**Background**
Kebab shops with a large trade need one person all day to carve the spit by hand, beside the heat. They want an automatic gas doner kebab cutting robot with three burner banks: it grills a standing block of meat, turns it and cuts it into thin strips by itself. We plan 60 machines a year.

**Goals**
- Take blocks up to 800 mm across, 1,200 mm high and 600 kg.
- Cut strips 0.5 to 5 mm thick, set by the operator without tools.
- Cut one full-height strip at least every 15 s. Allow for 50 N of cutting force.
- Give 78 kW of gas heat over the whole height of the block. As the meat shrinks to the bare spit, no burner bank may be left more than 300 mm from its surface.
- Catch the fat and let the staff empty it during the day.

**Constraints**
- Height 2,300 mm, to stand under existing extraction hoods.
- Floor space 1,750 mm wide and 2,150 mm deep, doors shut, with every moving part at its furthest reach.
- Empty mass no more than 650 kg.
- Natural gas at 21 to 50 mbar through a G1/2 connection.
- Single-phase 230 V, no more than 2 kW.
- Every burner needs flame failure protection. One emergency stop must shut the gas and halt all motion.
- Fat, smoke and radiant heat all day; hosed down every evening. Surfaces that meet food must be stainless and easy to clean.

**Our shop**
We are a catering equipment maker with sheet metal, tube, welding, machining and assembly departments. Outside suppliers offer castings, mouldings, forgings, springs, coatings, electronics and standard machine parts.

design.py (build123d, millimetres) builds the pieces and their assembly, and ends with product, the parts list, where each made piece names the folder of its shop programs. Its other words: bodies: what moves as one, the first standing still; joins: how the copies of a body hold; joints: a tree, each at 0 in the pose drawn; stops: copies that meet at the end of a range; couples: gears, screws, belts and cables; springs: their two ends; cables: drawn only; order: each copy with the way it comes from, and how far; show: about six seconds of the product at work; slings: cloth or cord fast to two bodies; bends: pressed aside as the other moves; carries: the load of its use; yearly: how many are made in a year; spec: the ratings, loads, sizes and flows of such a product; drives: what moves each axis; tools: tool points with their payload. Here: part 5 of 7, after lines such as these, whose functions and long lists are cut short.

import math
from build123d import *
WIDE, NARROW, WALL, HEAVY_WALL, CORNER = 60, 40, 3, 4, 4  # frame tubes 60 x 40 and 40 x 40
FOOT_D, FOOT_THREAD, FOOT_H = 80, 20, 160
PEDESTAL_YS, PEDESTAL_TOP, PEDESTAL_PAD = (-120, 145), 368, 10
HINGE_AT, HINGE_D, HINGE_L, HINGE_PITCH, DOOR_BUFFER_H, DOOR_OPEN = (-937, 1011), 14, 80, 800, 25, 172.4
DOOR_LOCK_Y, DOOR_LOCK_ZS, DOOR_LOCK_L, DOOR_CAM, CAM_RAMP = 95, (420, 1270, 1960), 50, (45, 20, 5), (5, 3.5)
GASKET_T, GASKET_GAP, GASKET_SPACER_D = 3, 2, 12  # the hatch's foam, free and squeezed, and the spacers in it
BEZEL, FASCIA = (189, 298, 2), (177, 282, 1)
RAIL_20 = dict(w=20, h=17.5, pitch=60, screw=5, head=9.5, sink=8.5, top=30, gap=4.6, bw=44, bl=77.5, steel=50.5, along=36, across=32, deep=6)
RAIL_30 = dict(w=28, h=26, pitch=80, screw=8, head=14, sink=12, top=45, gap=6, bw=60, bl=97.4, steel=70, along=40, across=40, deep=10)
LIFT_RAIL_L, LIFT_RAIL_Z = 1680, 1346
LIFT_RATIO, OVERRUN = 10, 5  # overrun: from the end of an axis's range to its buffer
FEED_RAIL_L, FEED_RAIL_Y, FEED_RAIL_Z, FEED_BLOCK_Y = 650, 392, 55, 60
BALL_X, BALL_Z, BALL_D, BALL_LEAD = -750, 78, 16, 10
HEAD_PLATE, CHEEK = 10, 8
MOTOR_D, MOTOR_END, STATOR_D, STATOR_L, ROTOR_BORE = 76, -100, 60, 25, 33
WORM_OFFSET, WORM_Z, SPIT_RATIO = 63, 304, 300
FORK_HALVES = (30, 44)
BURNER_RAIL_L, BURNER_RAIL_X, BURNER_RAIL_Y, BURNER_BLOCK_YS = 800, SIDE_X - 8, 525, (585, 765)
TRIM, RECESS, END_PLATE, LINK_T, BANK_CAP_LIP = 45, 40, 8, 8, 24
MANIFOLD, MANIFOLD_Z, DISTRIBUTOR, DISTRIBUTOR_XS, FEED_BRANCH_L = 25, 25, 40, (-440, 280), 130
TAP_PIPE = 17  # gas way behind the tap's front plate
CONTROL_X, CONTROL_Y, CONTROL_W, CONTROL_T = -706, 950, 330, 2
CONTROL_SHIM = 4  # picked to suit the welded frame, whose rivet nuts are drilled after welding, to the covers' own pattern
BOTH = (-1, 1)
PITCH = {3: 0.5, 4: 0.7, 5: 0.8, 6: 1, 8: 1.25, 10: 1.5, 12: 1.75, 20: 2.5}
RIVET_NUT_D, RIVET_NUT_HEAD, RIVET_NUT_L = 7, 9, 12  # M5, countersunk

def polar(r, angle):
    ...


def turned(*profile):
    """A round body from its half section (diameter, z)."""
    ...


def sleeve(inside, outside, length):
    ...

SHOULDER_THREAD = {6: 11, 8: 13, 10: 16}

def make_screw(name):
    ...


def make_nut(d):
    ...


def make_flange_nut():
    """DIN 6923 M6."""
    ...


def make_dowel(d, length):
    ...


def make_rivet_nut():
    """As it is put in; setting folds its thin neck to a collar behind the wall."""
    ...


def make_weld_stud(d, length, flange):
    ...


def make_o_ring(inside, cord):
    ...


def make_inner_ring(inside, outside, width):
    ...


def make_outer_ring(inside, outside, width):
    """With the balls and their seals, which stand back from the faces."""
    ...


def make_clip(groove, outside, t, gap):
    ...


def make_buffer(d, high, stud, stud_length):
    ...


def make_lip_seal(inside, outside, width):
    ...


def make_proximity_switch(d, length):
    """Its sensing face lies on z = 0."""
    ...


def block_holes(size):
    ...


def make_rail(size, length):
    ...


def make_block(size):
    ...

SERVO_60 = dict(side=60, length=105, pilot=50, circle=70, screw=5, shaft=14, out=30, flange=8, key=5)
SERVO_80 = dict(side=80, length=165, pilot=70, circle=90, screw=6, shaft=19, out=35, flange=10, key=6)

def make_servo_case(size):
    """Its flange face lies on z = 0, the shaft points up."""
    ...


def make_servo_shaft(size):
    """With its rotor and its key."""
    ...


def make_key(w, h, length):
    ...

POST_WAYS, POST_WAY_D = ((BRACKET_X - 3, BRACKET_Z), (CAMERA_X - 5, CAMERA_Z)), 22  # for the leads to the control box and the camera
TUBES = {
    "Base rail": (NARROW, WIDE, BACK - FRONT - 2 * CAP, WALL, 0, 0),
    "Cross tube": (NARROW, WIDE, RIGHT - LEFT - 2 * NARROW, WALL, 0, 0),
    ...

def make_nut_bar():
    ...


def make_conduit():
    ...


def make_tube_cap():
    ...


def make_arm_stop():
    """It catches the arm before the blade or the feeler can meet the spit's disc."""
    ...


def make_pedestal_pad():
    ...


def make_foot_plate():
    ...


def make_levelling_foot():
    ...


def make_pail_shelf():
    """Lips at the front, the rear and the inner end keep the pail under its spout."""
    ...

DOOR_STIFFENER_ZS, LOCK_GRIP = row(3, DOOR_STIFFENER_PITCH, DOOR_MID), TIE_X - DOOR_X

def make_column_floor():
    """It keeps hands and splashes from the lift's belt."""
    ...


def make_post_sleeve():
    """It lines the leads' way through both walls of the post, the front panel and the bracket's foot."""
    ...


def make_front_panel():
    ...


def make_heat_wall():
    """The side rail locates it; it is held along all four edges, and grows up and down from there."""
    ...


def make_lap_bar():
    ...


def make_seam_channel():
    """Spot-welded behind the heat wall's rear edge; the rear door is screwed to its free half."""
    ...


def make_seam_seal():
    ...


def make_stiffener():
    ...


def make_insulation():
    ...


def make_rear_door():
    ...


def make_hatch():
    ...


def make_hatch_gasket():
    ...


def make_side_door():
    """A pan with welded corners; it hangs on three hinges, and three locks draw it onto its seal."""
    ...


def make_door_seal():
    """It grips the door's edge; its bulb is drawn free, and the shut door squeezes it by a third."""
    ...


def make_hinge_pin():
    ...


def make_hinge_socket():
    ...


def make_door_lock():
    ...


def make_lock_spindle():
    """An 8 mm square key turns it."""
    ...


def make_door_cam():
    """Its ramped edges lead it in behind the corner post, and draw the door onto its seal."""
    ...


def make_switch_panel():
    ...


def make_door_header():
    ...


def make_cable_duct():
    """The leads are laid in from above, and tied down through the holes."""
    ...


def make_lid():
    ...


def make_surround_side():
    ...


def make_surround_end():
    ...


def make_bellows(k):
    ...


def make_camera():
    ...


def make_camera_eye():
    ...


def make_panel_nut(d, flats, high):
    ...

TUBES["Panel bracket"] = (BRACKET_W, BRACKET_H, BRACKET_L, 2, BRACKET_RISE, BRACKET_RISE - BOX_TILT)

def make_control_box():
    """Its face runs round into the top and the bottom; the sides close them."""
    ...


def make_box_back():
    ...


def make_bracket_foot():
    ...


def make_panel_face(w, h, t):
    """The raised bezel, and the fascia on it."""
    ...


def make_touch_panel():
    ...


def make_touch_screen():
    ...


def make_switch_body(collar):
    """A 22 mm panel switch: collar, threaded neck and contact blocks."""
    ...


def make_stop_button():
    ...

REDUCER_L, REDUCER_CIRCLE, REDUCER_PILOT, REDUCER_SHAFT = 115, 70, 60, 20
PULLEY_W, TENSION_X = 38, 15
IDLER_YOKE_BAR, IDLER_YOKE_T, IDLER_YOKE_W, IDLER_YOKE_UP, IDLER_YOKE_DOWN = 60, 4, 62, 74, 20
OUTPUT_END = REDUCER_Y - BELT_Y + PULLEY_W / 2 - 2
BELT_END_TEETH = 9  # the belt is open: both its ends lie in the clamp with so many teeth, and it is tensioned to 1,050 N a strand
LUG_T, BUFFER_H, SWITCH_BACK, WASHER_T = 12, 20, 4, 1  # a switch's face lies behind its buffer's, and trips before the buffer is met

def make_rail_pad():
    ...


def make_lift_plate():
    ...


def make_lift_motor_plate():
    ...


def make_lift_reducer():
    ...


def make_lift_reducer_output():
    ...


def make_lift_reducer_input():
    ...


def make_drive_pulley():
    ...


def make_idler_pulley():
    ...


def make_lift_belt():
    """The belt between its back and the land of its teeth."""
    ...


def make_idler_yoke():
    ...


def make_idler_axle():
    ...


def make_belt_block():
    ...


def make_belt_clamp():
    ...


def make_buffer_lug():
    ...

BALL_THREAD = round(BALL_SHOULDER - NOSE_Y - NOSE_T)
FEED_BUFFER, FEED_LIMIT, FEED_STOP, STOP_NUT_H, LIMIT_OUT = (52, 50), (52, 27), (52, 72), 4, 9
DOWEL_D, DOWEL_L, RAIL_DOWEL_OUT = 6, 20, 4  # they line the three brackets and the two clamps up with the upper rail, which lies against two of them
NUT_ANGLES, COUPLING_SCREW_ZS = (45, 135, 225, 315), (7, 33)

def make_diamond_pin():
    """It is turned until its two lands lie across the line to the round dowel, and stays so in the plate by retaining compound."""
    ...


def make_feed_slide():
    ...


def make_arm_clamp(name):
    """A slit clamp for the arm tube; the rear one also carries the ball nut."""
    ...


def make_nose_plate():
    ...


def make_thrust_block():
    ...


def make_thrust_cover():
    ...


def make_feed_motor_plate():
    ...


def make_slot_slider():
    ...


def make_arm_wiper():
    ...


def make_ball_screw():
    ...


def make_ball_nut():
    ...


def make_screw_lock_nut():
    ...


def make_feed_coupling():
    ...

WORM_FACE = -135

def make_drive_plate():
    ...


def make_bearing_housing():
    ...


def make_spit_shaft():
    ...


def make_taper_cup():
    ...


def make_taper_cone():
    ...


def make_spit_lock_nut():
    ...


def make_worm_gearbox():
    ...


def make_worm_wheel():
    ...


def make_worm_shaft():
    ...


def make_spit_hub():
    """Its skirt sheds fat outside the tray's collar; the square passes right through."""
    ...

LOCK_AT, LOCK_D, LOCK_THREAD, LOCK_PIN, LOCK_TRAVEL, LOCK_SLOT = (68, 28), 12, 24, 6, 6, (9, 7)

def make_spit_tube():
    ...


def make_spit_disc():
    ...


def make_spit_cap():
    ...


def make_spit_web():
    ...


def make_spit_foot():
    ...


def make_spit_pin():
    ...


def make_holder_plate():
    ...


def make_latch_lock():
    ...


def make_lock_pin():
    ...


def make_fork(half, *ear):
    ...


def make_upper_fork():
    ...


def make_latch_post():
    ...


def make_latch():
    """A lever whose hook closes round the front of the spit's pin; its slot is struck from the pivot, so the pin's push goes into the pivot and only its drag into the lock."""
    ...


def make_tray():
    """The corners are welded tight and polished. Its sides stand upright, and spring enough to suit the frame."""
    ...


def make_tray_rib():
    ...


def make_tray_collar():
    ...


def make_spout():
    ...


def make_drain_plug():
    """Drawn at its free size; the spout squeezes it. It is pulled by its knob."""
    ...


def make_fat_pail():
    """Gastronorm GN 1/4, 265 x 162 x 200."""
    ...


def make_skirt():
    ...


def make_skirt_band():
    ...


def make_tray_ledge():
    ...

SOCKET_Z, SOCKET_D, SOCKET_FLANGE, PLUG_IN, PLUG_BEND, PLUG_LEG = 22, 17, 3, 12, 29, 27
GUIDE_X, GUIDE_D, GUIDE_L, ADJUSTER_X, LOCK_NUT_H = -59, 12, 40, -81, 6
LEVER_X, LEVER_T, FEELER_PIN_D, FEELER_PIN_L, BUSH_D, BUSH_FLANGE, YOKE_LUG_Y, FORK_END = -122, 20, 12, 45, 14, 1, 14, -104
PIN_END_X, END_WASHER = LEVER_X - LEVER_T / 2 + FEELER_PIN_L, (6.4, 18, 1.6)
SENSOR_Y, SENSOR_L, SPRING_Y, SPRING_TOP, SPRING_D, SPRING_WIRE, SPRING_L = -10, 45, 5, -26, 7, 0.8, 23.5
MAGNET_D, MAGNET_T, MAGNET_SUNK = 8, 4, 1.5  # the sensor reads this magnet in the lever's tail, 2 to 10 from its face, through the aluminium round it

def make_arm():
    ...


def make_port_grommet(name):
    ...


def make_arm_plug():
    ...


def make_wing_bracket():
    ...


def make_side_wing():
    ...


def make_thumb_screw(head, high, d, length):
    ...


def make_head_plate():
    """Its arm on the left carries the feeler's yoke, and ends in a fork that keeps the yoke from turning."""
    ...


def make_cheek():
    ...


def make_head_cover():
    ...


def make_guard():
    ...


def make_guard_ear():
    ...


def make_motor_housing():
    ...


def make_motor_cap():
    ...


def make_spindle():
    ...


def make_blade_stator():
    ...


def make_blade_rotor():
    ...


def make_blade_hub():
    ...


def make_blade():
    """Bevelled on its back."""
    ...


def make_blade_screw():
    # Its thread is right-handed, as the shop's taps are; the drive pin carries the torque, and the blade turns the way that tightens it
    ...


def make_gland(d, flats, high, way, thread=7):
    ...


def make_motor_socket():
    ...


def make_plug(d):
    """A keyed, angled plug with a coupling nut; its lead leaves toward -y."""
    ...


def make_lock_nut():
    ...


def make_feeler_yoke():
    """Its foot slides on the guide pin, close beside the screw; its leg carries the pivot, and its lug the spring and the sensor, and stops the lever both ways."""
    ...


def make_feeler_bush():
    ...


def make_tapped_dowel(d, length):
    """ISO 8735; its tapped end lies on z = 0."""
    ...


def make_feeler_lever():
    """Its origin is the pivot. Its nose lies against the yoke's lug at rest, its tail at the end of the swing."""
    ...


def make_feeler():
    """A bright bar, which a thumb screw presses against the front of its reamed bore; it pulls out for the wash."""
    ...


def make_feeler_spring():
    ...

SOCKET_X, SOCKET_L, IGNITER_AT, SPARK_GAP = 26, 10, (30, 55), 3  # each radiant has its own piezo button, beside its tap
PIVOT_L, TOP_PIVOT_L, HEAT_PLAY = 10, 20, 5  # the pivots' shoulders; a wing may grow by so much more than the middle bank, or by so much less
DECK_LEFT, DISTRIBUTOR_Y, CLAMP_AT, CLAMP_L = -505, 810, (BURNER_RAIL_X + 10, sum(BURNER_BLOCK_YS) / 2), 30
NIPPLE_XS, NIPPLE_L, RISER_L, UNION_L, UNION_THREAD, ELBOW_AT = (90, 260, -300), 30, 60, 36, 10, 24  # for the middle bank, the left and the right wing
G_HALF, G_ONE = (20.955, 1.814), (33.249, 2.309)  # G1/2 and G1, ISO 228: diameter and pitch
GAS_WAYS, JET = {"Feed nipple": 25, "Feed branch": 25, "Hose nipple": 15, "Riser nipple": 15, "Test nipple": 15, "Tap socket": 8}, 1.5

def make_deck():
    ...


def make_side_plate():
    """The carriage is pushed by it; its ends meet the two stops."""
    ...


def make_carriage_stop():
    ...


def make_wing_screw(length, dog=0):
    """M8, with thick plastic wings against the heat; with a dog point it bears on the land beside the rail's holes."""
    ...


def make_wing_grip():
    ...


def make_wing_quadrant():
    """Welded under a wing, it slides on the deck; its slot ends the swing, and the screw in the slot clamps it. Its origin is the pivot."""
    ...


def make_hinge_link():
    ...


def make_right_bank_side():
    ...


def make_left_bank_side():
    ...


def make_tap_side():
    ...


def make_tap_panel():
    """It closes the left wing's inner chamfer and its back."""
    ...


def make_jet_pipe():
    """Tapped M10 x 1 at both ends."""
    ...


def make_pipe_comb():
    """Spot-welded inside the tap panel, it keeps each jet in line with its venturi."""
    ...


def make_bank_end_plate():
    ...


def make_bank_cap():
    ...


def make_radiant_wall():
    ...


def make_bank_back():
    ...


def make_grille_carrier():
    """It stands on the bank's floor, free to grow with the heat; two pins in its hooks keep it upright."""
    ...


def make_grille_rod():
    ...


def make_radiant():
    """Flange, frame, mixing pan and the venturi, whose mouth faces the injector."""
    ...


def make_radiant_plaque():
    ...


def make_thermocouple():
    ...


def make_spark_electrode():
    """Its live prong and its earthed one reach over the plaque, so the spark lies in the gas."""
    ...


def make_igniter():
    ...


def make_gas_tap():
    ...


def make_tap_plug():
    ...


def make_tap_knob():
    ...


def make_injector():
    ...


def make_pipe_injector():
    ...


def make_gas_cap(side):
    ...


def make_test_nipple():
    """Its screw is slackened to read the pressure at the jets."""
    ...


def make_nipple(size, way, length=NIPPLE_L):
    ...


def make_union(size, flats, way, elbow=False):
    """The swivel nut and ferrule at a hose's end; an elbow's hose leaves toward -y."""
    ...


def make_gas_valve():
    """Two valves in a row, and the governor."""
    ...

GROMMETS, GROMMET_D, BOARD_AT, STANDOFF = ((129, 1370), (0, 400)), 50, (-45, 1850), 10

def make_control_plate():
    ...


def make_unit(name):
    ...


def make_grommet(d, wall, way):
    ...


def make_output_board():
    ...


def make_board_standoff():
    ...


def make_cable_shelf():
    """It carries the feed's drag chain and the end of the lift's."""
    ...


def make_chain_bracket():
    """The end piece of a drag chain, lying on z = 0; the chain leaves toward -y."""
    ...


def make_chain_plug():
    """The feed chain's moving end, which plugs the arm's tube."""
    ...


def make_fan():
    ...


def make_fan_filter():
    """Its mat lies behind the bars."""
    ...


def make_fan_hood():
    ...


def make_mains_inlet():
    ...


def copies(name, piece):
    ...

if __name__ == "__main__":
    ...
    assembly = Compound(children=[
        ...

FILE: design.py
        *copies("Arm stop", make_arm_stop()),  # Arm stop
        *copies("Tube cap", make_tube_cap()),  # Tube cap
        *copies("Pedestal pad", make_pedestal_pad()),  # Pedestal pad
        *copies("Foot plate", make_foot_plate()),  # Foot plate
        *copies("Foot nut", make_nut(FOOT_THREAD)),  # Foot nut
        *copies("Levelling foot", make_levelling_foot()),  # Levelling foot
        *copies("Pail shelf", make_pail_shelf()),  # Pail shelf
        *copies("Nut bar", make_nut_bar()),  # Nut bar
        *copies("Conduit", make_conduit()),  # Conduit
        *copies("Rivet nut", make_rivet_nut()),  # Rivet nut
        *copies("Column floor", make_column_floor()),  # Column floor

        *copies("Post grommet", make_grommet(POST_WAY_D, WALL, 16)),  # Post grommet
        *copies("Post sleeve", make_post_sleeve()),  # Post sleeve
        *copies("Front panel", make_front_panel()),  # Front panel
        *copies("Heat wall", make_heat_wall()),  # Heat wall
        *copies("Insulation", make_insulation()),  # Insulation
        *copies("Stiffener", make_stiffener()),  # Stiffener
        *copies("Seam channel", make_seam_channel()),  # Seam channel
        *copies("Seam seal", make_seam_seal()),  # Seam seal
        *copies("Lap bar", make_lap_bar()),  # Lap bar
        *copies("Lap stud", make_weld_stud(6, 12, 7.5)),  # Lap stud
        *copies("Lap nut", make_flange_nut()),  # Lap nut
        *copies("Rear door", make_rear_door()),  # Rear door
        *copies("Hatch", make_hatch()),  # Hatch
        *copies("Hatch gasket", make_hatch_gasket()),  # Hatch gasket
        *copies("Hatch spacer", sleeve(5.3, GASKET_SPACER_D, GASKET_GAP)),  # Hatch spacer
        *copies("Side door", make_side_door()),  # Side door
        *copies("Door seal", make_door_seal()),  # Door seal
        *copies("Hinge pin", make_hinge_pin()),  # Hinge pin
        *copies("Hinge socket", make_hinge_socket()),  # Hinge socket
        *copies("Door buffer", make_buffer(20, DOOR_BUFFER_H, 5, 15)),  # Door buffer
        *copies("Door lock", make_door_lock()),  # Door lock
        *copies("Lock spindle", make_lock_spindle()),  # Lock spindle
        *copies("Door lock nut", make_panel_nut(22, 27, 6)),  # Door lock nut
        *copies("Door cam", make_door_cam()),  # Door cam
        *copies("Switch panel", make_switch_panel()),  # Switch panel
        *copies("Door header", make_door_header()),  # Door header
        *copies("Cable duct", make_cable_duct()),  # Cable duct
        *copies("Lid", make_lid()),  # Lid
        *copies("Surround side", make_surround_side()),  # Surround side
        *copies("Surround end", make_surround_end()),  # Surround end
        *copies("Upper bellows", make_bellows(0)),  # Upper bellows
        *copies("Lower bellows", make_bellows(1)),  # Lower bellows
        *copies("Camera", make_camera()),  # Camera
        *copies("Camera eye", make_camera_eye()),  # Camera eye
        *copies("Camera nut", make_panel_nut(12, 15, 3)),  # Camera nut
        *copies("Control box", make_control_box()),  # Control box
        *copies("Box back", make_box_back()),  # Box back
        *copies("Bracket foot", make_bracket_foot()),  # Bracket foot
        *copies("Panel stud", make_weld_stud(4, 10, 5.5)),  # Panel stud
        *copies("Panel nut", make_nut(4)),  # Panel nut
        *copies("Bezel", make_panel_face(*BEZEL)),  # Bezel
        *copies("Fascia", make_panel_face(*FASCIA)),  # Fascia
        *copies("Touch panel", make_touch_panel()),  # Touch panel
        *copies("Touch screen", make_touch_screen()),  # Touch screen
        *copies("Emergency stop", make_switch_body(38)),  # Emergency stop
        *copies("Stop button", make_stop_button()),  # Stop button
        *copies("Stop nut", make_panel_nut(22, 27, 6)),  # Stop nut
        *copies("Rail pad", make_rail_pad()),  # Rail pad
        *copies("Lift rail", make_rail(RAIL_20, LIFT_RAIL_L)),  # Lift rail
        *copies("Lift block", make_block(RAIL_20)),  # Lift block
        *copies("Lift block washer", sleeve(5.3, 10, WASHER_T)),  # Lift block washer
        *copies("Lift plate", make_lift_plate()),  # Lift plate
        *copies("Lift motor plate", make_lift_motor_plate()),  # Lift motor plate
        *copies("Lift reducer", make_lift_reducer()),  # Lift reducer
        *copies("Lift reducer output", make_lift_reducer_output()),  # Lift reducer output
        *copies("Lift reducer input", make_lift_reducer_input()),  # Lift reducer input
        *copies("Lift motor", make_servo_case(SERVO_80)),  # Lift motor
        *copies("Lift motor shaft", make_servo_shaft(SERVO_80)),  # Lift motor shaft
        *copies("Drive pulley", make_drive_pulley()),  # Drive pulley
        *copies("Pulley key", make_key(6, 6, 28)),  # Pulley key
        *copies("Pulley washer", sleeve(6.6, 28, 3)),  # Pulley washer
        *copies("Idler pulley", make_idler_pulley()),  # Idler pulley
        *copies("Idler axle", make_idler_axle()),  # Idler axle
        *copies("Idler yoke", make_idler_yoke()),  # Idler yoke
        *copies("Idler nut", make_nut(8)),  # Idler nut
        *copies("Idler bearing inner", make_inner_ring(15, 32, 9)),  # Idler bearing inner
        *copies("Idler bearing outer", make_outer_ring(15, 32, 9)),  # Idler bearing outer
        *copies("Idler spacer", sleeve(15.2, 20, IDLER_YOKE_W / 2 - IDLER_YOKE_T - PULLEY_W / 2)),  # Idler spacer
        *copies("Idler sleeve", sleeve(15.2, 20, PULLEY_W - 18)),  # Idler sleeve
        *copies("Lift belt", make_lift_belt()),  # Lift belt
        *copies("Belt block", make_belt_block()),  # Belt block
        *copies("Belt clamp", make_belt_clamp()),  # Belt clamp
        *copies("Buffer lug", make_buffer_lug()),  # Buffer lug
        *copies("Lift buffer", make_buffer(25, BUFFER_H, 6, 10)),  # Lift buffer
        *copies("Lift limit switch", make_proximity_switch(12, 48)),  # Lift limit switch
        *copies("Limit switch nut", make_panel_nut(12, 18, 6)),  # Limit switch nut
        *copies("Tension nut", make_nut(8)),  # Tension nut
        *copies("Feed rail", make_rail(RAIL_20, FEED_RAIL_L)),  # Feed rail
        *copies("Feed block", make_block(RAIL_20)),  # Feed block
        *copies("Feed block washer", sleeve(5.3, 10, WASHER_T)),  # Feed block washer
        *copies("Feed slide", make_feed_slide()),  # Feed slide
        *copies("Front clamp", make_arm_clamp("Front clamp")),  # Front clamp
        *copies("Rear clamp", make_arm_clamp("Rear clamp")),  # Rear clamp
        *copies("Nose plate", make_nose_plate()),  # Nose plate
        *copies("Thrust block", make_thrust_block()),  # Thrust block
        *copies("Thrust cover", make_thrust_cover()),  # Thrust cover
        *copies("Feed motor plate", make_feed_motor_plate()),  # Feed motor plate
        *copies("Slot slider", make_slot_slider()),  # Slot slider
        *copies("Arm wiper", make_arm_wiper()),  # Arm wiper
        *copies("Ball screw", make_ball_screw()),  # Ball screw
        *copies("Ball nut", make_ball_nut()),  # Ball nut
        *copies("Thrust bearing inner", make_inner_ring(12, 32, 10)),  # Thrust bearing inner
        *copies("Thrust bearing outer", make_outer_ring(12, 32, 10)),  # Thrust bearing outer
        *copies("Nose bearing inner", make_inner_ring(10, 26, 8)),  # Nose bearing inner
        *copies("Nose bearing outer", make_outer_ring(10, 26, 8)),  # Nose bearing outer
        *copies("Nose clip", make_clip(8, 16, 1, 6.5)),  # Nose clip
        *copies("Screw lock nut", make_screw_lock_nut()),  # Screw lock nut
        *copies("Feed coupling", make_feed_coupling()),  # Feed coupling
        *copies("Feed motor", make_servo_case(SERVO_60)),  # Feed motor
        *copies("Feed motor shaft", make_servo_shaft(SERVO_60)),  # Feed motor shaft
        *copies("Feed buffer", make_buffer(15, 15, 4, 10)),  # Feed buffer
        *copies("Feed home switch", make_proximity_switch(12, 30)),  # Feed home switch
        *copies("Home switch nut", make_panel_nut(12, 18, 6)),  # Home switch nut
        *copies("Feed limit switch", make_proximity_switch(12, 30)),  # Feed limit switch
        *copies("Feed limit nut", make_panel_nut(12, 18, 6)),  # Feed limit nut
        *copies("Feed stop nut", make_panel_nut(8, 13, STOP_NUT_H)),  # Feed stop nut
        *copies("Feed dowel", make_dowel(DOWEL_D, DOWEL_L)),  # Feed dowel
        *copies("Feed diamond pin", make_diamond_pin()),  # Feed diamond pin
        *copies("Rail dowel", make_dowel(DOWEL_D, DOWEL_L)),  # Rail dowel
        *copies("Clamp dowel", make_dowel(DOWEL_D, DOWEL_L)),  # Clamp dowel
        *copies("Clamp diamond pin", make_diamond_pin()),  # Clamp diamond pin
        *copies("Cable shelf", make_cable_shelf()),  # Cable shelf
        *copies("Chain bracket", make_chain_bracket()),  # Chain bracket
        *copies("Chain plug", make_chain_plug()),  # Chain plug
        *copies("Drive plate", make_drive_plate()),  # Drive plate
        *copies("Bearing housing", make_bearing_housing()),  # Bearing housing
        *copies("Spit shaft", make_spit_shaft()),  # Spit shaft
        *copies("Spit bearing cup", make_taper_cup()),  # Spit bearing cup
        *copies("Spit bearing cone", make_taper_cone()),  # Spit bearing cone
        *copies("Spit lock nut", make_spit_lock_nut()),  # Spit lock nut
        *copies("Spit seal", make_lip_seal(50, 80, 8)),  # Spit seal
        *copies("Worm gearbox", make_worm_gearbox()),  # Worm gearbox
        *copies("Worm wheel", make_worm_wheel()),  # Worm wheel
        *copies("Worm shaft", make_worm_shaft()),  # Worm shaft
        *copies("Spit motor", make_servo_case(SERVO_60)),  # Spit motor
        *copies("Spit motor shaft", make_servo_shaft(SERVO_60)),  # Spit motor shaft
        *copies("Spit key", make_key(8, 7, 70)),  # Spit key
        *copies("Spit hub", make_spit_hub()),  # Spit hub
        *copies("Spit tube", make_spit_tube()),  # Spit tube
        *copies("Spit disc", make_spit_disc()),  # Spit disc
        *copies("Spit foot", make_spit_foot()),  # Spit foot
        *copies("Spit cap", make_spit_cap()),  # Spit cap
        *copies("Spit web", make_spit_web()),  # Spit web
        *copies("Spit pin", make_spit_pin()),  # Spit pin
        *copies("Holder plate", make_holder_plate()),  # Holder plate
        *copies("Holder nut", make_nut(8)),  # Holder nut
        *copies("Lower fork", make_fork(FORK_HALVES[0])),  # Lower fork
        *copies("Upper fork", make_upper_fork()),  # Upper fork
        *copies("Latch post", make_latch_post()),  # Latch post
        *copies("Latch", make_latch()),  # Latch
        *copies("Latch washer", sleeve(8.4, 16, 0.5)),  # Latch washer
        *copies("Latch lock", make_latch_lock()),  # Latch lock
        *copies("Lock pin", make_lock_pin()),  # Lock pin
        *copies("Tray", make_tray()),  # Tray
        *copies("Tray collar", make_tray_collar()),  # Tray collar
        *copies("Tray rib", make_tray_rib()),  # Tray rib
        *copies("Spout", make_spout()),  # Spout
        *copies("Drain plug", make_drain_plug()),  # Drain plug
        *copies("Fat pail", make_fat_pail()),  # Fat pail
        *copies("Skirt", make_skirt()),  # Skirt
        *copies("Skirt band", make_skirt_band()),  # Skirt band
        *copies("Tray ledge", make_tray_ledge()),  # Tray ledge
        *copies("Arm", make_arm()),  # Arm
        *copies("Arm plug", make_arm_plug()),  # Arm plug
        *copies("Wing bracket", make_wing_bracket()),  # Wing bracket
        *copies("Side wing", make_side_wing()),  # Side wing
        *copies("Wing knob", make_thumb_screw(24, 12, 6, 14)),  # Wing knob
        *copies("Head plate", make_head_plate()),  # Head plate
        *copies("Cheek", make_cheek()),  # Cheek
        *copies("Head dowel", make_dowel(4, 16)),  # Head dowel
        *copies("Head cover", make_head_cover()),  # Head cover
        *copies("Guard", make_guard()),  # Guard
        *copies("Guard ear", make_guard_ear()),  # Guard ear
        *copies("Motor housing", make_motor_housing()),  # Motor housing
        *copies("Motor cap", make_motor_cap()),  # Motor cap
        *copies("Spindle", make_spindle()),  # Spindle
        *copies("Blade hub", make_blade_hub()),  # Blade hub
        *copies("Blade stator", make_blade_stator()),  # Blade stator
        *copies("Blade rotor", make_blade_rotor()),  # Blade rotor
        *copies("Front bearing inner", make_inner_ring(15, 32, 9)),  # Front bearing inner
        *copies("Front bearing outer", make_outer_ring(15, 32, 9)),  # Front bearing outer
        *copies("Rear bearing inner", make_inner_ring(12, 28, 8)),  # Rear bearing inner
        *copies("Rear bearing outer", make_outer_ring(12, 28, 8)),  # Rear bearing outer
        *copies("Spindle seal", sleeve(15, 26, 6.8)),  # Spindle seal
        *copies("Cap seal", make_o_ring(56, 2)),  # Cap seal
        *copies("Arm grommet", make_port_grommet("Arm grommet")),  # Arm grommet
        *copies("Sensor grommet", make_port_grommet("Sensor grommet")),  # Sensor grommet
        *copies("Motor socket", make_motor_socket()),  # Motor socket
        *copies("Motor plug", make_plug(SOCKET_D)),  # Motor plug
        *copies("Hub pin", turned((0, 0), (4, 0), (4, 26), (0, 26))),  # Hub pin
        *copies("Drive pin", turned((0, 0), (4, 0), (4, 8), (0, 8))),  # Drive pin
        *copies("Blade", make_blade()),  # Blade
        *copies("Blade screw", make_blade_screw()),  # Blade screw
        *copies("Feeler yoke", make_feeler_yoke()),  # Feeler yoke
        *copies("Feeler bush", make_feeler_bush()),  # Feeler bush
        *copies("Feeler lever", make_feeler_lever()),  # Feeler lever
        *copies("Feeler", make_feeler()),  # Feeler
        *copies("Feeler knob", make_thumb_screw(20, 5, 6, 12)),  # Feeler knob
        *copies("Feeler pin", make_tapped_dowel(FEELER_PIN_D, FEELER_PIN_L)),  # Feeler pin
        *copies("Guide pin", make_tapped_dowel(GUIDE_D, HEAD_PLATE + GUIDE_L)),  # Guide pin
        *copies("Pin washer", sleeve(*END_WASHER)),  # Pin washer
        *copies("Feeler magnet", turned((0, 0), (MAGNET_D, 0), (MAGNET_D, MAGNET_T), (0, MAGNET_T))),  # Feeler magnet
        *copies("Feeler spring", make_feeler_spring()),  # Feeler spring
        *copies("Feeler sensor", make_proximity_switch(12, SENSOR_L)),  # Feeler sensor
        *copies("Sensor nut", make_panel_nut(12, 18, 6)),  # Sensor nut
        *copies("Sensor plug", make_plug(12)),  # Sensor plug
        *copies("Thickness washer", sleeve(6.4, 12, 0.5)),  # Thickness washer
        *copies("Thickness screw", make_thumb_screw(20, 5, 6, 45)),  # Thickness screw
        *copies("Thickness nut", make_lock_nut()),  # Thickness nut
        *copies("Burner rail", make_rail(RAIL_30, BURNER_RAIL_L)),  # Burner rail
        *copies("Burner block", make_block(RAIL_30)),  # Burner block
        *copies("Deck", make_deck()),  # Deck
        *copies("Side plate", make_side_plate()),  # Side plate
        *copies("Carriage stop", make_carriage_stop()),  # Carriage stop
        *copies("Clamp wing screw", make_wing_screw(CLAMP_L, 4)),  # Clamp wing screw
        *copies("Wing clamp screw", make_wing_screw(20)),  # Wing clamp screw
        *copies("Clamp nut", make_nut(8)),  # Clamp nut
        *copies("Wing quadrant", make_wing_quadrant()),  # Wing quadrant
        *copies("Grip stud", make_weld_stud(6, 16, 16)),  # Grip stud
        *copies("Wing grip", make_wing_grip()),  # Wing grip
        *copies("Hinge link", make_hinge_link()),  # Hinge link
        *copies("Bank spacer", sleeve(8.4, 20, LINK_T)),  # Bank spacer
        *copies("Link spacer", sleeve(8.4, 20, HEAT_PLAY)),  # Link spacer
        *copies("Right bank side", make_right_bank_side()),  # Right bank side
        *copies("Left bank side", make_left_bank_side()),  # Left bank side
        *copies("Bank end plate", make_bank_end_plate()),  # Bank end plate
        *copies("Bank cap", make_bank_cap()),  # Bank cap
        *copies("Radiant wall", make_radiant_wall()),  # Radiant wall
        *copies("Bank back", make_bank_back()),  # Bank back
        *copies("Tap side", make_tap_side()),  # Tap side
        *copies("Tap panel", make_tap_panel()),  # Tap panel
        *copies("Pipe comb", make_pipe_comb()),  # Pipe comb
        *copies("Jet pipe", make_jet_pipe()),  # Jet pipe
        *copies("Grille carrier", make_grille_carrier()),  # Grille carrier
        *copies("Grille rod", make_grille_rod()),  # Grille rod
        *copies("Grille pin", turned((0, -1.3), (12, -1.3), (12, 0), (5, 0), (5, 9.5), (4, 10), (0, 10))),  # Grille pin
        *copies("Radiant", make_radiant()),  # Radiant
        *copies("Radiant plaque", make_radiant_plaque()),  # Radiant plaque
        *copies("Thermocouple", make_thermocouple()),  # Thermocouple
        *copies("Spark electrode", make_spark_electrode()),  # Spark electrode
        *copies("Igniter", make_igniter()),  # Igniter
        *copies("Igniter nut", make_panel_nut(16, 20, 4)),  # Igniter nut
        *copies("Gas tap", make_gas_tap()),  # Gas tap
        *copies("Tap plug", make_tap_plug()),  # Tap plug
        *copies("Tap knob", make_tap_knob()),  # Tap knob
        *copies("Injector", make_injector()),  # Injector
        *copies("Pipe injector", make_pipe_injector()),  # Pipe injector
        *copies("Manifold cap", make_gas_cap(MANIFOLD)),  # Manifold cap
        *copies("Distributor cap", make_gas_cap(DISTRIBUTOR)),  # Distributor cap
        *copies("Tap socket", sleeve(10, 16, SOCKET_L)),  # Tap socket
        *copies("Hose nipple", make_nipple(G_HALF, GAS_WAYS["Hose nipple"])),  # Hose nipple
        *copies("Riser nipple", make_nipple(G_HALF, GAS_WAYS["Riser nipple"], RISER_L)),  # Riser nipple
        *copies("Test nipple", make_test_nipple()),  # Test nipple
        *copies("Feed nipple", make_nipple(G_ONE, GAS_WAYS["Feed nipple"])),  # Feed nipple
        *copies("Hose union", make_union(G_HALF, 27, GAS_WAYS["Hose nipple"])),  # Hose union
        *copies("Hose elbow", make_union(G_HALF, 27, GAS_WAYS["Hose nipple"], True)),  # Hose elbow
        *copies("Feed union", make_union(G_ONE, 38, GAS_WAYS["Feed nipple"])),  # Feed union
        *copies("Gas valve", make_gas_valve()),  # Gas valve
        *copies("Control plate", make_control_plate()),  # Control plate
        *copies("Control shim", sleeve(5.3, 15, CONTROL_SHIM)),  # Control shim
        *copies("Earth stud", make_weld_stud(6, 16, 16)),  # Earth stud
        *copies("Earth nut", make_nut(6)),  # Earth nut
        *copies("Grommet", make_grommet(GROMMET_D, CONTROL_T, GROMMET_D - 8)),  # Grommet
        *copies("Output board", make_output_board()),  # Output board
        *copies("Board standoff", make_board_standoff()),  # Board standoff
        *copies("Standoff nut", make_nut(3)),  # Standoff nut
        *copies("Fan", make_fan()),  # Fan
        *copies("Fan filter", make_fan_filter()),  # Fan filter
        *copies("Fan hood", make_fan_hood()),  # Fan hood
        *copies("Main switch", make_switch_body(44)),  # Main switch
        *copies("Reset button", make_switch_body(30)),  # Reset button
        *copies("Switch nut", make_panel_nut(22, 27, 6)),  # Switch nut
        *copies("Mains inlet", make_mains_inlet()),  # Mains inlet
        *copies("Inlet nut", make_panel_nut(32, 39, 6)),  # Inlet nut
        *copies("Column gland", make_gland(16, 20, 22, 8.5, 8)),  # Column gland
        *copies("Gland nut", make_panel_nut(16, 20, 4)),  # Gland nut
        *copies("Spit gland", make_gland(20, 24, 25, 11.5, 8)),  # Spit gland
        *copies("Spit gland nut", make_panel_nut(20, 24, 4)),  # Spit gland nut
        *copies("Lift drive", make_unit("Lift drive")),  # Lift drive
        *copies("Servo drive", make_unit("Servo drive")),  # Servo drive
        *copies("Blade driver", make_unit("Blade driver")),  # Blade driver
        *copies("PLC", make_unit("PLC")),  # PLC
        *copies("Router", make_unit("Router")),  # Router
        *copies("Safety relay", make_unit("Safety relay")),  # Safety relay
        *copies("Gas timer", make_unit("Gas timer")),  # Gas timer
        *copies("Logic supply", make_unit("Logic supply")),  # Logic supply
        *copies("Blade supply", make_unit("Blade supply")),  # Blade supply
        *copies("Contactor", make_unit("Contactor")),  # Contactor
        *copies("Breaker", make_unit("Breaker")),  # Breaker
        *copies("Terminal strip", make_unit("Terminal strip")),  # Terminal strip
        *copies("Front panel screw", make_screw("Front panel screw")),  # Front panel screw
        *copies("Heat wall screw", make_screw("Heat wall screw")),  # Heat wall screw
        *copies("Rear door screw", make_screw("Rear door screw")),  # Rear door screw
        *copies("Seam screw", make_screw("Seam screw")),  # Seam screw
        *copies("Corner screw", make_screw("Corner screw")),  # Corner screw
        *copies("Cam screw", make_screw("Cam screw")),  # Cam screw
        *copies("Lid screw", make_screw("Lid screw")),  # Lid screw
        *copies("Hatch screw", make_screw("Hatch screw")),  # Hatch screw
        *copies("Surround screw", make_screw("Surround screw")),  # Surround screw
        *copies("Bracket screw", make_screw("Bracket screw")),  # Bracket screw
        *copies("Box screw", make_screw("Box screw")),  # Box screw
        *copies("Lift rail screw", make_screw("Lift rail screw")),  # Lift rail screw
        *copies("Lift block screw", make_screw("Lift block screw")),  # Lift block screw
        *copies("Lift reducer screw", make_screw("Lift reducer screw")),  # Lift reducer screw
        *copies("Lift motor screw", make_screw("Lift motor screw")),  # Lift motor screw
        *copies("Pulley screw", make_screw("Pulley screw")),  # Pulley screw
        *copies("Tension screw", make_screw("Tension screw")),  # Tension screw
        *copies("Belt clamp screw", make_screw("Belt clamp screw")),  # Belt clamp screw
        *copies("Feed rail screw", make_screw("Feed rail screw")),  # Feed rail screw
        *copies("Feed block screw", make_screw("Feed block screw")),  # Feed block screw
        *copies("Clamp foot screw", make_screw("Clamp foot screw")),  # Clamp foot screw
        *copies("Clamp screw", make_screw("Clamp screw")),  # Clamp screw
        *copies("Arm key screw", make_screw("Arm key screw")),  # Arm key screw
        *copies("Feed bracket screw", make_screw("Feed bracket screw")),  # Feed bracket screw
        *copies("Feed stop screw", make_screw("Feed stop screw")),  # Feed stop screw
        *copies("Ball nut screw", make_screw("Ball nut screw")),  # Ball nut screw
        *copies("Thrust cover screw", make_screw("Thrust cover screw")),  # Thrust cover screw
        *copies("Feed motor screw", make_screw("Feed motor screw")),  # Feed motor screw
        *copies("Coupling screw", make_screw("Coupling screw")),  # Coupling screw
        *copies("Slider screw", make_screw("Slider screw")),  # Slider screw
        *copies("Pedestal screw", make_screw("Pedestal screw")),  # Pedestal screw
        *copies("Housing screw", make_screw("Housing screw")),  # Housing screw
        *copies("Gearbox screw", make_screw("Gearbox screw")),  # Gearbox screw
        *copies("Spit motor screw", make_screw("Spit motor screw")),  # Spit motor screw
        *copies("Hub screw", make_screw("Hub screw")),  # Hub screw
        *copies("Holder screw", make_screw("Holder screw")),  # Holder screw
        *copies("Latch screw", make_screw("Latch screw")),  # Latch screw
        *copies("Skirt screw", make_screw("Skirt screw")),  # Skirt screw
        *copies("Band screw", make_screw("Band screw")),  # Band screw
        *copies("Ledge screw", make_screw("Ledge screw")),  # Ledge screw
        *copies("Tray screw", make_screw("Tray screw")),  # Tray screw
        *copies("Head screw", make_screw("Head screw")),  # Head screw
        *copies("Pin screw", make_screw("Pin screw")),  # Pin screw
        *copies("Motor housing screw", make_screw("Motor housing screw")),  # Motor housing screw
        *copies("Motor cap screw", make_screw("Motor cap screw")),  # Motor cap screw
        *copies("Socket screw", make_screw("Socket screw")),  # Socket screw
        *copies("Side wing screw", make_screw("Side wing screw")),  # Side wing screw
        *copies("Cover screw", make_screw("Cover screw")),  # Cover screw
        *copies("Burner rail screw", make_screw("Burner rail screw")),  # Burner rail screw
        *copies("Burner block screw", make_screw("Burner block screw")),  # Burner block screw
        *copies("Bank foot screw", make_screw("Bank foot screw")),  # Bank foot screw
        *copies("Link screw", make_screw("Link screw")),  # Link screw
        *copies("Cap screw", make_screw("Cap screw")),  # Cap screw
        *copies("Pivot screw", make_screw("Pivot screw")),  # Pivot screw
        *copies("Top pivot screw", make_screw("Top pivot screw")),  # Top pivot screw
        *copies("Radiant screw", make_screw("Radiant screw")),  # Radiant screw
        *copies("Tap screw", make_screw("Tap screw")),  # Tap screw
        *copies("Bank back screw", make_screw("Bank back screw")),  # Bank back screw
        *copies("Gas valve screw", make_screw("Gas valve screw")),  # Gas valve screw
        *copies("Control plate screw", make_screw("Control plate screw")),  # Control plate screw
        *copies("Control top screw", make_screw("Control top screw")),  # Control top screw
        *copies("Unit screw", make_screw("Unit screw")),  # Unit screw
        *copies("Board screw", make_screw("Board screw")),  # Board screw
        *copies("Shelf screw", make_screw("Shelf screw")),  # Shelf screw
        *copies("Chain screw", make_screw("Chain screw")),  # Chain screw
        *copies("Plug screw", make_screw("Plug screw")),  # Plug screw
        *copies("Fan screw", make_screw("Fan screw")),  # Fan screw
        *copies("Hood screw", make_screw("Hood screw")),  # Hood screw
    ])


# ---------------------------------------------------------------- product
STAINLESS, POLISHED = "stainless steel", "polished stainless steel"
ANODISED, GROUND = ("aluminium 6061-T6", "aluminium"), ("ground steel", "bearing steel")
LIFT_GUIDE = f"profile rail and carriage 20, standard, {LIFT_RAIL_L} long, 17.8 kN"
FEED_GUIDE = f"profile rail and carriage 20, standard, {FEED_RAIL_L} long, 17.8 kN"
BURNER_GUIDE = f"stainless profile rail and carriage 30, steel end caps for 150 C, {BURNER_RAIL_L} long, 30 kN"
LIFT_SERVO = "servo motor 230 V 750 W, 2.39 N m, 3000 rpm, with absolute encoder and 3.2 N m brake"
SMALL_SERVO = "servo motor 230 V 400 W, 1.27 N m, 3000 rpm, with absolute encoder"
PLANETARY = f"planetary reducer size 80, {LIFT_RATIO}:1, 45 N m, with taper roller output bearings for 2.5 kN on the pulley"
WORM = f"worm gearbox size 63 with planetary first stage, {SPIT_RATIO}:1, 200 N m"
BALL_SET = f"ball screw and nut 16 x 10, thread {BALL_THREAD} long, 10.8 kN"
FRAMELESS = f"frameless torque motor {STATOR_D} x {STATOR_L}, bore 33, 1.1 N m, 48 V, Hall sensors as encoder"
RADIANT = "ceramic infrared gas radiant 3.25 kW"
TAP = "gas safety tap M10x1 with flame failure device and push-on thermocouple socket, 5 kW"
STOP = "emergency stop 22 mm with yellow collar, 40 mm head, 2 NC"
INDEX_PLUNGER = "index plunger M12x1.5, pin 6, travel 6, no rest position, all stainless, 6 to 18 N"
DIAMOND_PIN = "stainless locating pin, shank 6 x 12, diamond head 5.96 x 8"
QUARTER_TURN = "stainless quarter-turn lock M22x1.5, housing 50, square insert 8, with stops and detent, IP65"
FEELER_SENSOR = "magneto-inductive distance sensor M12x1, stainless, 24 V, 2 to 10 V, 35 mm, for flush fitting in aluminium, IP69K, for 120 C"


def made(material="stainless steel 304", finish=STAINLESS, **more):
    return {"material": material, "finish": finish, **more}


def bought(what, grams, finish=STAINLESS, material="stainless steel 304", **more):
    return {"bought": what, "grams": grams, "finish": finish, "material": material, **more}


def standard(what, finish=STAINLESS):
    return {"bought": what, "finish": finish}


def thread(is_male, d, start, end, pitch=None):
    return {"male": is_male, "d": d, "pitch": pitch or PITCH[d], "from": list(start), "to": list(end)}


def male(d, z0, z1, pitch=None, at=(0, 0)):
    return thread(True, d, (*at, z0), (*at, z1), pitch)


def female(d, z0, z1, pitch=None, at=(0, 0)):
    return thread(False, d, (*at, z0), (*at, z1), pitch)


def ring_threads(d, circle, z0, z1):
    return [female(d, z0, z1, None, polar(circle / 2, 45 + 90 * k)) for k in range(4)]


def block_threads(size):
    return [female(size["screw"], size["top"], size["top"] - size["deep"], None, at) for at in block_holes(size)]


def screw_entry(kind, d, length):
    if kind == "ISO7379":
        return bought(f"stainless shoulder screw ISO 7379 {d + 2} x {length - SHOULDER_THREAD[d]:g}, M{d}", round(0.0063 * ((d + 2) ** 2 * length + 3 * d ** 3)), threads=[male(d, -length, SHOULDER_THREAD[d] - length)])
    return standard(f"TAPPING {d}x{length}" if kind == "TAPPING" else f"{kind} M{d}x{length}")


WORM_INPUT_THREADS = [thread(False, 5, (WORM_FACE, WORM_OFFSET + y, z), (WORM_FACE + 15, WORM_OFFSET + y, z)) for y, z in (polar(SERVO_60["circle"] / 2, 45 + 90 * k) for k in range(4))]
TAP_THREADS = [*[thread(True, 10, (s * 25, 0, -TAP_PIPE), (s * 16, 0, -TAP_PIPE), 1) for s in BOTH], *[female(4, 0, -4, None, (s * 16.5, 0)) for s in BOTH]]
PIECES = {
    **{name: made() for name in TUBES},
    "Holder cap": made(),
    "Arm stop": made(),
    "Tube cap": made(),
    "Pedestal pad": made(),
    "Foot plate": made(),
    "Foot nut": standard("ISO4032 M20"),
    "Levelling foot": bought("stainless levelling foot M20 x 120, base 80, 1500 kg", 620, threads=[male(FOOT_THREAD, 82, FOOT_H)]),
    "Pail shelf": made(),
    "Nut bar": made(),
    "Conduit": made(),
    "Rivet nut": bought("stainless blind rivet nut M5, countersunk head, sheet 1.5 to 4", 2, threads=[female(5, -RIVET_NUT_L / 2, -RIVET_NUT_L)]),
    "Column floor": made(),
    "Post grommet": bought("rubber grommet 22 x 16", 3, "black rubber", "rubber EPDM"),
    "Post sleeve": bought("rubber sleeve grommet 22 x 16 x 50", 11, "black rubber", "rubber EPDM"),
    "Front panel": made(),
    "Heat wall": made(),
    "Insulation": bought("foil-faced mineral wool board 25 mm, 650 C, bonded with high-temperature cement", 1070, "aluminium", "mineral wool"),
    "Stiffener": made(),
    "Seam channel": made(),
    "Seam seal": bought("bead of food-grade silicone sealant, 300 C", 12, "grey rubber", "silicone"),
    "Lap bar": made(),
    "Lap stud": bought("stainless weld stud ISO 13918 M6 x 12", 3, threads=[male(6, 1, 12)]),
    "Lap nut": bought("stainless flange nut DIN 6923 M6", 3, threads=[female(6, 0, 6)]),
    "Rear door": made(),
    "Hatch": made(),
    "Hatch gasket": bought("self-adhesive closed-cell silicone foam gasket, 24 x 3", 75, "black rubber", "foam"),
    "Hatch spacer": bought("stainless spacer washer 5.3 x 12 x 2", 1),
    "Side door": made(),
    "Door seal": bought("clip-on edge seal of closed-cell EPDM foam, for sheet 1 to 2, 12 wide, bulb 6, as a frame", 300, "black rubber", "foam"),
    "Hinge pin": bought("stainless weld-on lift-off hinge 14 x 80, 60 kg a pair, half with pin", 65),
    "Hinge socket": bought("stainless weld-on lift-off hinge 14 x 80, 60 kg a pair, half with socket", 40),
    "Door buffer": bought("rubber door buffer 20 x 25, M5 stud", 15, "black rubber", "rubber EPDM", threads=[male(5, -15, 0)]),
    "Door lock": bought(QUARTER_TURN, 120, threads=[male(22, -DOOR_LOCK_L, 0, 1.5)]),
    "Lock spindle": bought(QUARTER_TURN, 55, threads=[female(6, 0.2 - LOCK_GRIP - DOOR_CAM[2], 13.2 - LOCK_GRIP - DOOR_CAM[2])]),
    "Door lock nut": bought("stainless lock nut M22x1.5", 12, threads=[female(22, 0, 6, 1.5)]),
    "Door cam": bought("stainless ramped cam 45 x 20 x 5 for a quarter-turn lock, square 8", 32),
    "Switch panel": made(),
    "Door header": made(),
    "Cable duct": made(),
    "Lid": made(),
    "Surround side": made(),
    "Surround end": made(),
    "Upper bellows": bought("flat way bellows 150 x 18, 1550 long extended", 240, "black rubber", "fabric", flexible=True),
    "Lower bellows": bought("flat way bellows 150 x 18, 1600 long extended", 250, "black rubber", "fabric", flexible=True),
    "Camera": bought("eyeball camera 24 V 3 W, M12 stud", 160, "black plastic", "aluminium", threads=[male(12, -12, 0, 1.5, (-5, 0))]),
    "Camera eye": bought("eyeball camera 24 V 3 W, M12 stud", 40, "white plastic", "PC"),
    "Camera nut": bought("lock nut M12x1.5", 2, threads=[female(12, 0, 3, 1.5)]),
    "Control box": made(),
    "Box back": made(),
    "Bracket foot": made(),
    "Panel stud": bought("stainless weld stud ISO 13918 M4 x 10", 1, threads=[male(4, 1, 10)]),
    "Panel nut": standard("ISO4032 M4"),
    "Bezel": made(),
    "Fascia": made("PC", "#2b2740 plastic"),
    "Touch panel": bought("7 inch touch panel 24 V 6 W", 480, "black plastic", "PC-ABS V0"),
    "Touch screen": bought("7 inch touch panel 24 V 6 W", 80, "#c9d2f0 plastic", "glass"),
    "Emergency stop": bought(STOP, 55, "yellow plastic", "PA6-GF30 V0", threads=[male(22, -12, 0, 1.5)]),
    "Stop button": bought(STOP, 15, "#e0382e plastic", "PC"),
    "Stop nut": bought("lock nut M22x1.5", 4, "black plastic", "PA6", threads=[female(22, 0, 6, 1.5)]),
    "Rail pad": made(),
    "Lift rail": bought(LIFT_GUIDE, 3710, *GROUND),
    "Lift block": bought(LIFT_GUIDE, 300, *GROUND, threads=block_threads(RAIL_20)),
    "Lift block washer": standard("ISO7089 M5"),
    "Lift plate": made(*ANODISED),
    "Lift motor plate": made(),

    "Lift reducer": bought(PLANETARY, 1500, "aluminium", "steel", threads=ring_threads(6, REDUCER_CIRCLE, 0, -14) + ring_threads(6, SERVO_80["circle"], -REDUCER_L, 14 - REDUCER_L)),
    "Lift reducer output": bought(PLANETARY, 600, *GROUND, threads=[female(6, OUTPUT_END, OUTPUT_END - 16)]),
    "Lift reducer input": bought(PLANETARY, 300, *GROUND),
    "Lift motor": bought(LIFT_SERVO, 2700, "black paint", "aluminium"),
    "Lift motor shaft": bought(LIFT_SERVO, 900, *GROUND),
    "Drive pulley": bought("timing pulley HTD 8M, 24 teeth, 30 mm belt, bore 20, keyway", 620, "blackened steel", "steel"),
    "Pulley key": bought("parallel key DIN 6885 A 6 x 6 x 28", 8, "bright steel", "steel C45"),
    "Pulley washer": bought("shaft end washer 6.6 x 28 x 3", 13),
    "Idler pulley": bought("timing idler pulley HTD 8M, 24 teeth, 30 mm belt, with N7 seats for two 6002 bearings", 200, "aluminium", "aluminium"),
    "Idler axle": made("stainless steel 303"),
    "Idler yoke": made(),
    "Idler nut": standard("ISO4032 M8"),
    "Idler bearing inner": standard("BEARING 6002"),
    "Idler bearing outer": standard("BEARING 6002"),
    "Idler spacer": bought("spacer sleeve 15 x 20 x 8", 8),
    "Idler sleeve": bought("spacer sleeve 15 x 20 x 20", 20),
    "Lift belt": bought("open-ended timing belt HTD 8M, 30 wide, steel cord, 3888 long, 486 teeth", 700, "black rubber", "rubber", flexible=True),
    "Belt block": made(*ANODISED),
    "Belt clamp": bought(f"toothed belt clamping plate 8M, 30 wide, {2 * BELT_END_TEETH} teeth", 180, "aluminium", "aluminium"),
    "Buffer lug": made(),
    "Lift buffer": bought("polyurethane stop buffer 25 x 20, M6 stud", 20, "black rubber", "rubber PU", threads=[male(6, -10, 0)]),
    "Lift limit switch": bought("inductive proximity switch M12x1, 24 V, 10 mm on all metals", 30, threads=[male(12, -42, -1, 1)]),
    "Limit switch nut": standard("ISO4035 M12x1"),
    "Tension nut": standard("ISO4032 M8"),
    "Feed rail": bought(FEED_GUIDE, 1440, *GROUND),
    "Feed block": bought(FEED_GUIDE, 300, *GROUND, threads=block_threads(RAIL_20)),
    "Feed block washer": standard("ISO7089 M5"),
    "Feed slide": made(*ANODISED),
    "Front clamp": made(*ANODISED),
    "Rear clamp": made(*ANODISED),
    "Nose plate": made(*ANODISED),
    "Thrust block": made(*ANODISED),
    "Thrust cover": made(),
    "Feed motor plate": made(*ANODISED),
    "Slot slider": made("aluminium 6061-T6", "black aluminium"),
    "Arm wiper": bought("rod wiper 60 x 70 x 7, FKM, stainless case", 20, "black rubber", "rubber FKM"),
    "Ball screw": bought(BALL_SET, 1050, "bright steel", "bearing steel", threads=[male(BALL_D, 0, BALL_THREAD, BALL_LEAD), male(12, -36, -20, 1)]),
    "Ball nut": bought(BALL_SET, 241, "grey steel", "bearing steel", threads=[female(BALL_D, -10, 47, BALL_LEAD)]),
    "Thrust bearing inner": bought("angular contact ball bearing 7201, 12 x 32 x 10", 10, *GROUND),
    "Thrust bearing outer": bought("angular contact ball bearing 7201, 12 x 32 x 10", 27, *GROUND),
    "Nose bearing inner": standard("BEARING 6000"),
    "Nose bearing outer": standard("BEARING 6000"),
    "Nose clip": standard("DIN6799 8"),
    "Screw lock nut": bought("precision lock nut M12x1", 18, "blackened steel", "steel", threads=[female(12, 0, 14, 1)]),
    "Feed coupling": bought("jaw coupling 30 x 40, bores 10 and 14 with keyway, 7 N m", 60, "aluminium", "aluminium", threads=[thread(False, 4, (0, -15, z), (0, -7, z)) for z in COUPLING_SCREW_ZS]),
    "Feed motor": bought(SMALL_SERVO, 1030, "black paint", "aluminium"),
    "Feed motor shaft": bought(SMALL_SERVO, 260, *GROUND),
    "Feed buffer": bought("polyurethane stop buffer 15 x 15, M4 stud", 7, "black rubber", "rubber PU", threads=[male(4, -10, 0)]),
    "Feed home switch": bought("inductive home switch M12x1, short, 24 V, 10 mm on all metals", 20, threads=[male(12, -24, -1, 1)]),
    "Home switch nut": standard("ISO4035 M12x1"),
    "Feed limit switch": bought("inductive limit switch M12x1, short, flush, 24 V, 6 mm on all metals", 20, threads=[male(12, -24, -1, 1)]),
    "Feed limit nut": standard("ISO4035 M12x1"),
    "Feed stop nut": standard("ISO4035 M8"),
    "Feed dowel": standard("ISO2338 6x20"),
    "Feed diamond pin": bought(DIAMOND_PIN, 4),
    "Rail dowel": standard("ISO2338 6x20"),
    "Clamp dowel": standard("ISO2338 6x20"),
    "Clamp diamond pin": bought(DIAMOND_PIN, 4),
    "Cable shelf": made("aluminium 5052-H32", "aluminium"),
    "Chain bracket": bought("drag chain end piece 38 x 18", 30, "black plastic", "PA6-GF30"),
    "Chain plug": bought("drag chain end piece for tube 60.3 x 4", 45, "black plastic", "PA6-GF30"),
    "Drive plate": made(),
    "Bearing housing": made(),
    "Spit shaft": made(),
    "Spit bearing cup": bought("tapered roller bearing ISO 355 3DB, 40 x 80 x 19.75", 139, *GROUND),
    "Spit bearing cone": bought("tapered roller bearing ISO 355 3DB, 40 x 80 x 19.75", 281, *GROUND),
    "Spit lock nut": bought("self-locking shaft nut KM8, M40x1.5", 85, "bright steel", "steel", threads=[female(40, 0, 9, 1.5)]),
    "Spit seal": bought("radial shaft seal 50 x 80 x 8, FKM", 35, "black rubber", "rubber FKM"),
    "Worm gearbox": bought(WORM, 5200, "#4a6a9a paint", "aluminium", threads=ring_threads(8, 176, PEDESTAL_TOP - WORM_Z, PEDESTAL_TOP - WORM_Z - 14) + WORM_INPUT_THREADS),
    "Worm wheel": bought(WORM, 1900, "bronze", "phosphor bronze"),
    "Worm shaft": bought(WORM, 900, *GROUND),
    "Spit motor": bought(SMALL_SERVO, 1030, "black paint", "aluminium"),
    "Spit motor shaft": bought(SMALL_SERVO, 260, *GROUND),
    "Spit key": bought("parallel key DIN 6885 A 8 x 7 x 70", 30, "bright steel", "steel C45"),
    "Spit hub": made(finish=POLISHED),
    "Spit tube": made(finish=POLISHED),
    "Spit disc": made(finish=POLISHED),
    "Spit foot": made(finish=POLISHED),
    "Spit cap": made(),
    "Spit web": made(),
    "Spit pin": made(finish=POLISHED),
    "Holder plate": made(),
    "Holder nut": standard("ISO4032 M8"),
    "Lower fork": made(),
    "Upper fork": made(),
    "Latch post": made(),
    "Latch": made(),
    "Latch washer": standard("DIN137 M8"),
    "Latch lock": bought(INDEX_PLUNGER, 16, threads=[male(LOCK_D, -LOCK_THREAD, -1, 1.5)]),
    "Lock pin": bought(INDEX_PLUNGER, 45),
    "Tray": made(),
    "Tray collar": made(),
    "Tray rib": made(),
    "Spout": made(),
    "Drain plug": bought("silicone drain plug 22, with knob", 12, "grey rubber", "silicone"),
    "Fat pail": bought("gastronorm container GN 1/4 x 200", 750),
    "Skirt": made(),
    "Skirt band": made(),
    "Tray ledge": made(),
    "Arm": made(finish=POLISHED),
    "Arm plug": made(),
    "Wing bracket": made(finish="blackened steel"),
    "Side wing": made(),
    "Wing knob": bought("stainless knurled thumb screw M6 x 14", 40, threads=[male(6, -14, 0)]),
    "Head plate": made(),
    "Cheek": made(),
    "Head dowel": standard("ISO2338 4x16"),
    "Head cover": made(),
    "Guard": made(),
    "Guard ear": made(),
    "Motor housing": made(*ANODISED),
    "Motor cap": made(*ANODISED),
    "Spindle": made("stainless steel 303"),
    "Blade hub": made("stainless steel 303"),
    "Blade stator": bought(FRAMELESS, 250, "copper", "electrical steel"),
    "Blade rotor": bought(FRAMELESS, 100, "bright steel", "steel"),
    "Front bearing inner": standard("BEARING 6002"),
    "Front bearing outer": standard("BEARING 6002"),
    "Rear bearing inner": standard("BEARING 6001"),
    "Rear bearing outer": standard("BEARING 6001"),
    "Spindle seal": bought("radial shaft seal 15 x 26 x 7, FKM", 5, "black rubber", "rubber FKM"),
    "Cap seal": standard("ORING 56x2", "black rubber"),
    "Arm grommet": bought("silicone sealing grommet 14 x 9, for a wall of 4", 2, "black rubber", "silicone"),
    "Sensor grommet": bought("silicone sealing grommet 8 x 4, for a wall of 4", 1, "black rubber", "silicone"),
    "Motor socket": bought("flanged hybrid motor socket M17x1, keyed, 3 x 20 A and 5 signal pins, IP67, with gasket", 30, threads=[male(SOCKET_D, 2 * SOCKET_FLANGE, 2 * SOCKET_FLANGE + PLUG_IN, 1)]),
    "Motor plug": bought("angled hybrid motor plug M17x1, keyed, 3 x 20 A and 5 signal pins, IP67", 60, threads=[female(SOCKET_D, 0, PLUG_IN, 1)]),
    "Hub pin": standard("ISO2338 4x26"),
    "Drive pin": standard("ISO2338 4x8"),
    "Blade": bought("dished circular doner blade 140 x 20 x 2, ground, 56 HRC", 220, "ground steel", "stainless steel 420"),
    "Blade screw": bought("flat-headed blade screw M8 x 12", 20, threads=[male(8, -12, 0)]),
    "Feeler yoke": made(*ANODISED),
    "Feeler bush": bought("flanged plain bush 12 x 14 x 9, bore E10, PTFE-lined stainless, food grade, 250 C", 4, "grey steel", "stainless steel 316"),
    "Feeler lever": made(),
    "Feeler": made(finish=POLISHED),
    "Feeler knob": bought("stainless knurled thumb screw M6 x 12", 15, threads=[male(6, -12, 0)]),
    "Feeler pin": bought("hardened stainless dowel pin ISO 8735 12 x 45, C1, tapped M6", 37, "ground steel", "stainless steel 420", threads=[female(6, 0, -12)]),
    "Guide pin": bought("hardened stainless dowel pin ISO 8735 12 x 50, C1, tapped M6", 41, "ground steel", "stainless steel 420", threads=[female(6, 0, -12)]),
    "Pin washer": bought("stainless large washer ISO 7093 M6, 18 x 1.6", 3),
    "Feeler magnet": bought("samarium-cobalt disc magnet 8 x 4, for 250 C, potted in epoxy", 2, "grey steel", "steel"),
    "Feeler spring": made(),
    "Feeler sensor": bought(FEELER_SENSOR, 30, threads=[male(12, 6 - SENSOR_L, -1, 1)]),
    "Sensor nut": standard("ISO4035 M12x1"),
    "Sensor plug": bought("angled sensor plug M12x1, keyed, on a PTFE lead, IP69K, for 150 C", 20, threads=[female(12, 0, PLUG_IN, 1)]),
    "Thickness washer": standard("DIN137 M6"),
    "Thickness screw": bought("stainless knurled thumb screw M6 x 45", 22, threads=[male(6, -45, 0)]),
    "Thickness nut": bought("all-metal stainless lock nut ISO 7042 M6", 3, threads=[female(6, 0, LOCK_NUT_H)]),
    "Burner rail": bought(BURNER_GUIDE, 4640, "ground steel", "stainless steel 420"),
    "Burner block": bought(BURNER_GUIDE, 880, "ground steel", "stainless steel 420", threads=block_threads(RAIL_30)),
    "Deck": made(),
    "Side plate": made(),
    "Carriage stop": made(),
    "Clamp wing screw": bought("stainless wing screw M8 x 30, dog point, with heat-resistant plastic wings", 18, "black plastic", "PPS-GF40", threads=[male(8, 4 - CLAMP_L, 0)]),
    "Wing clamp screw": bought("stainless wing screw M8 x 20, with heat-resistant plastic wings", 15, "black plastic", "PPS-GF40", threads=[male(8, -20, 0)]),
    "Clamp nut": standard("ISO4032 M8"),
    "Wing quadrant": made(),
    "Grip stud": bought("stainless weld stud M6 x 16, flange 16", 5, threads=[male(6, 1, 16)]),
    "Wing grip": bought("heat-resistant plastic grip 28 x 60, tapped M6", 50, "black plastic", "PPS-GF40", threads=[female(6, 0, 17)]),
    "Hinge link": made(),
    "Bank spacer": bought("stainless spacer sleeve 8.4 x 20 x 8", 12),
    "Link spacer": bought("stainless spacer sleeve 8.4 x 20 x 5", 8),
    "Right bank side": made(),
    "Left bank side": made(),
    "Bank end plate": made(),
    "Bank cap": made(),
    "Radiant wall": made(),
    "Bank back": made(),
    "Tap side": made(),
    "Tap panel": made(),
    "Pipe comb": made(),
    "Jet pipe": made(),
    "Grille carrier": made(),
    "Grille rod": made(),
    "Grille pin": bought("stainless projection weld pin 5 x 10, head 12", 3),
    "Radiant": bought(RADIANT, 650, "grey steel", "stainless steel 430"),
    "Radiant plaque": bought(RADIANT, 330, "#eeeae2 paint", "ceramic"),
    "Thermocouple": bought("clip-in flame thermocouple, lead 450 with push-on coaxial plug 5.5", 14, "grey steel", "stainless steel 430"),
    "Spark electrode": bought("clip-in twin spark electrode, ceramic, gap 3", 7, "#eeeae2 paint", "ceramic"),
    "Igniter": bought("piezo igniter M16x1.5, push button, one outlet", 17, "black plastic", "PA6-GF30", threads=[male(16, -18, 0, 1.5)]),
    "Igniter nut": bought("lock nut M16x1.5", 5, threads=[female(16, 0, 4, 1.5)]),
    "Gas tap": bought(TAP, 115, "aluminium", "aluminium", threads=TAP_THREADS),
    "Tap plug": bought(TAP, 25, "brass", "brass"),
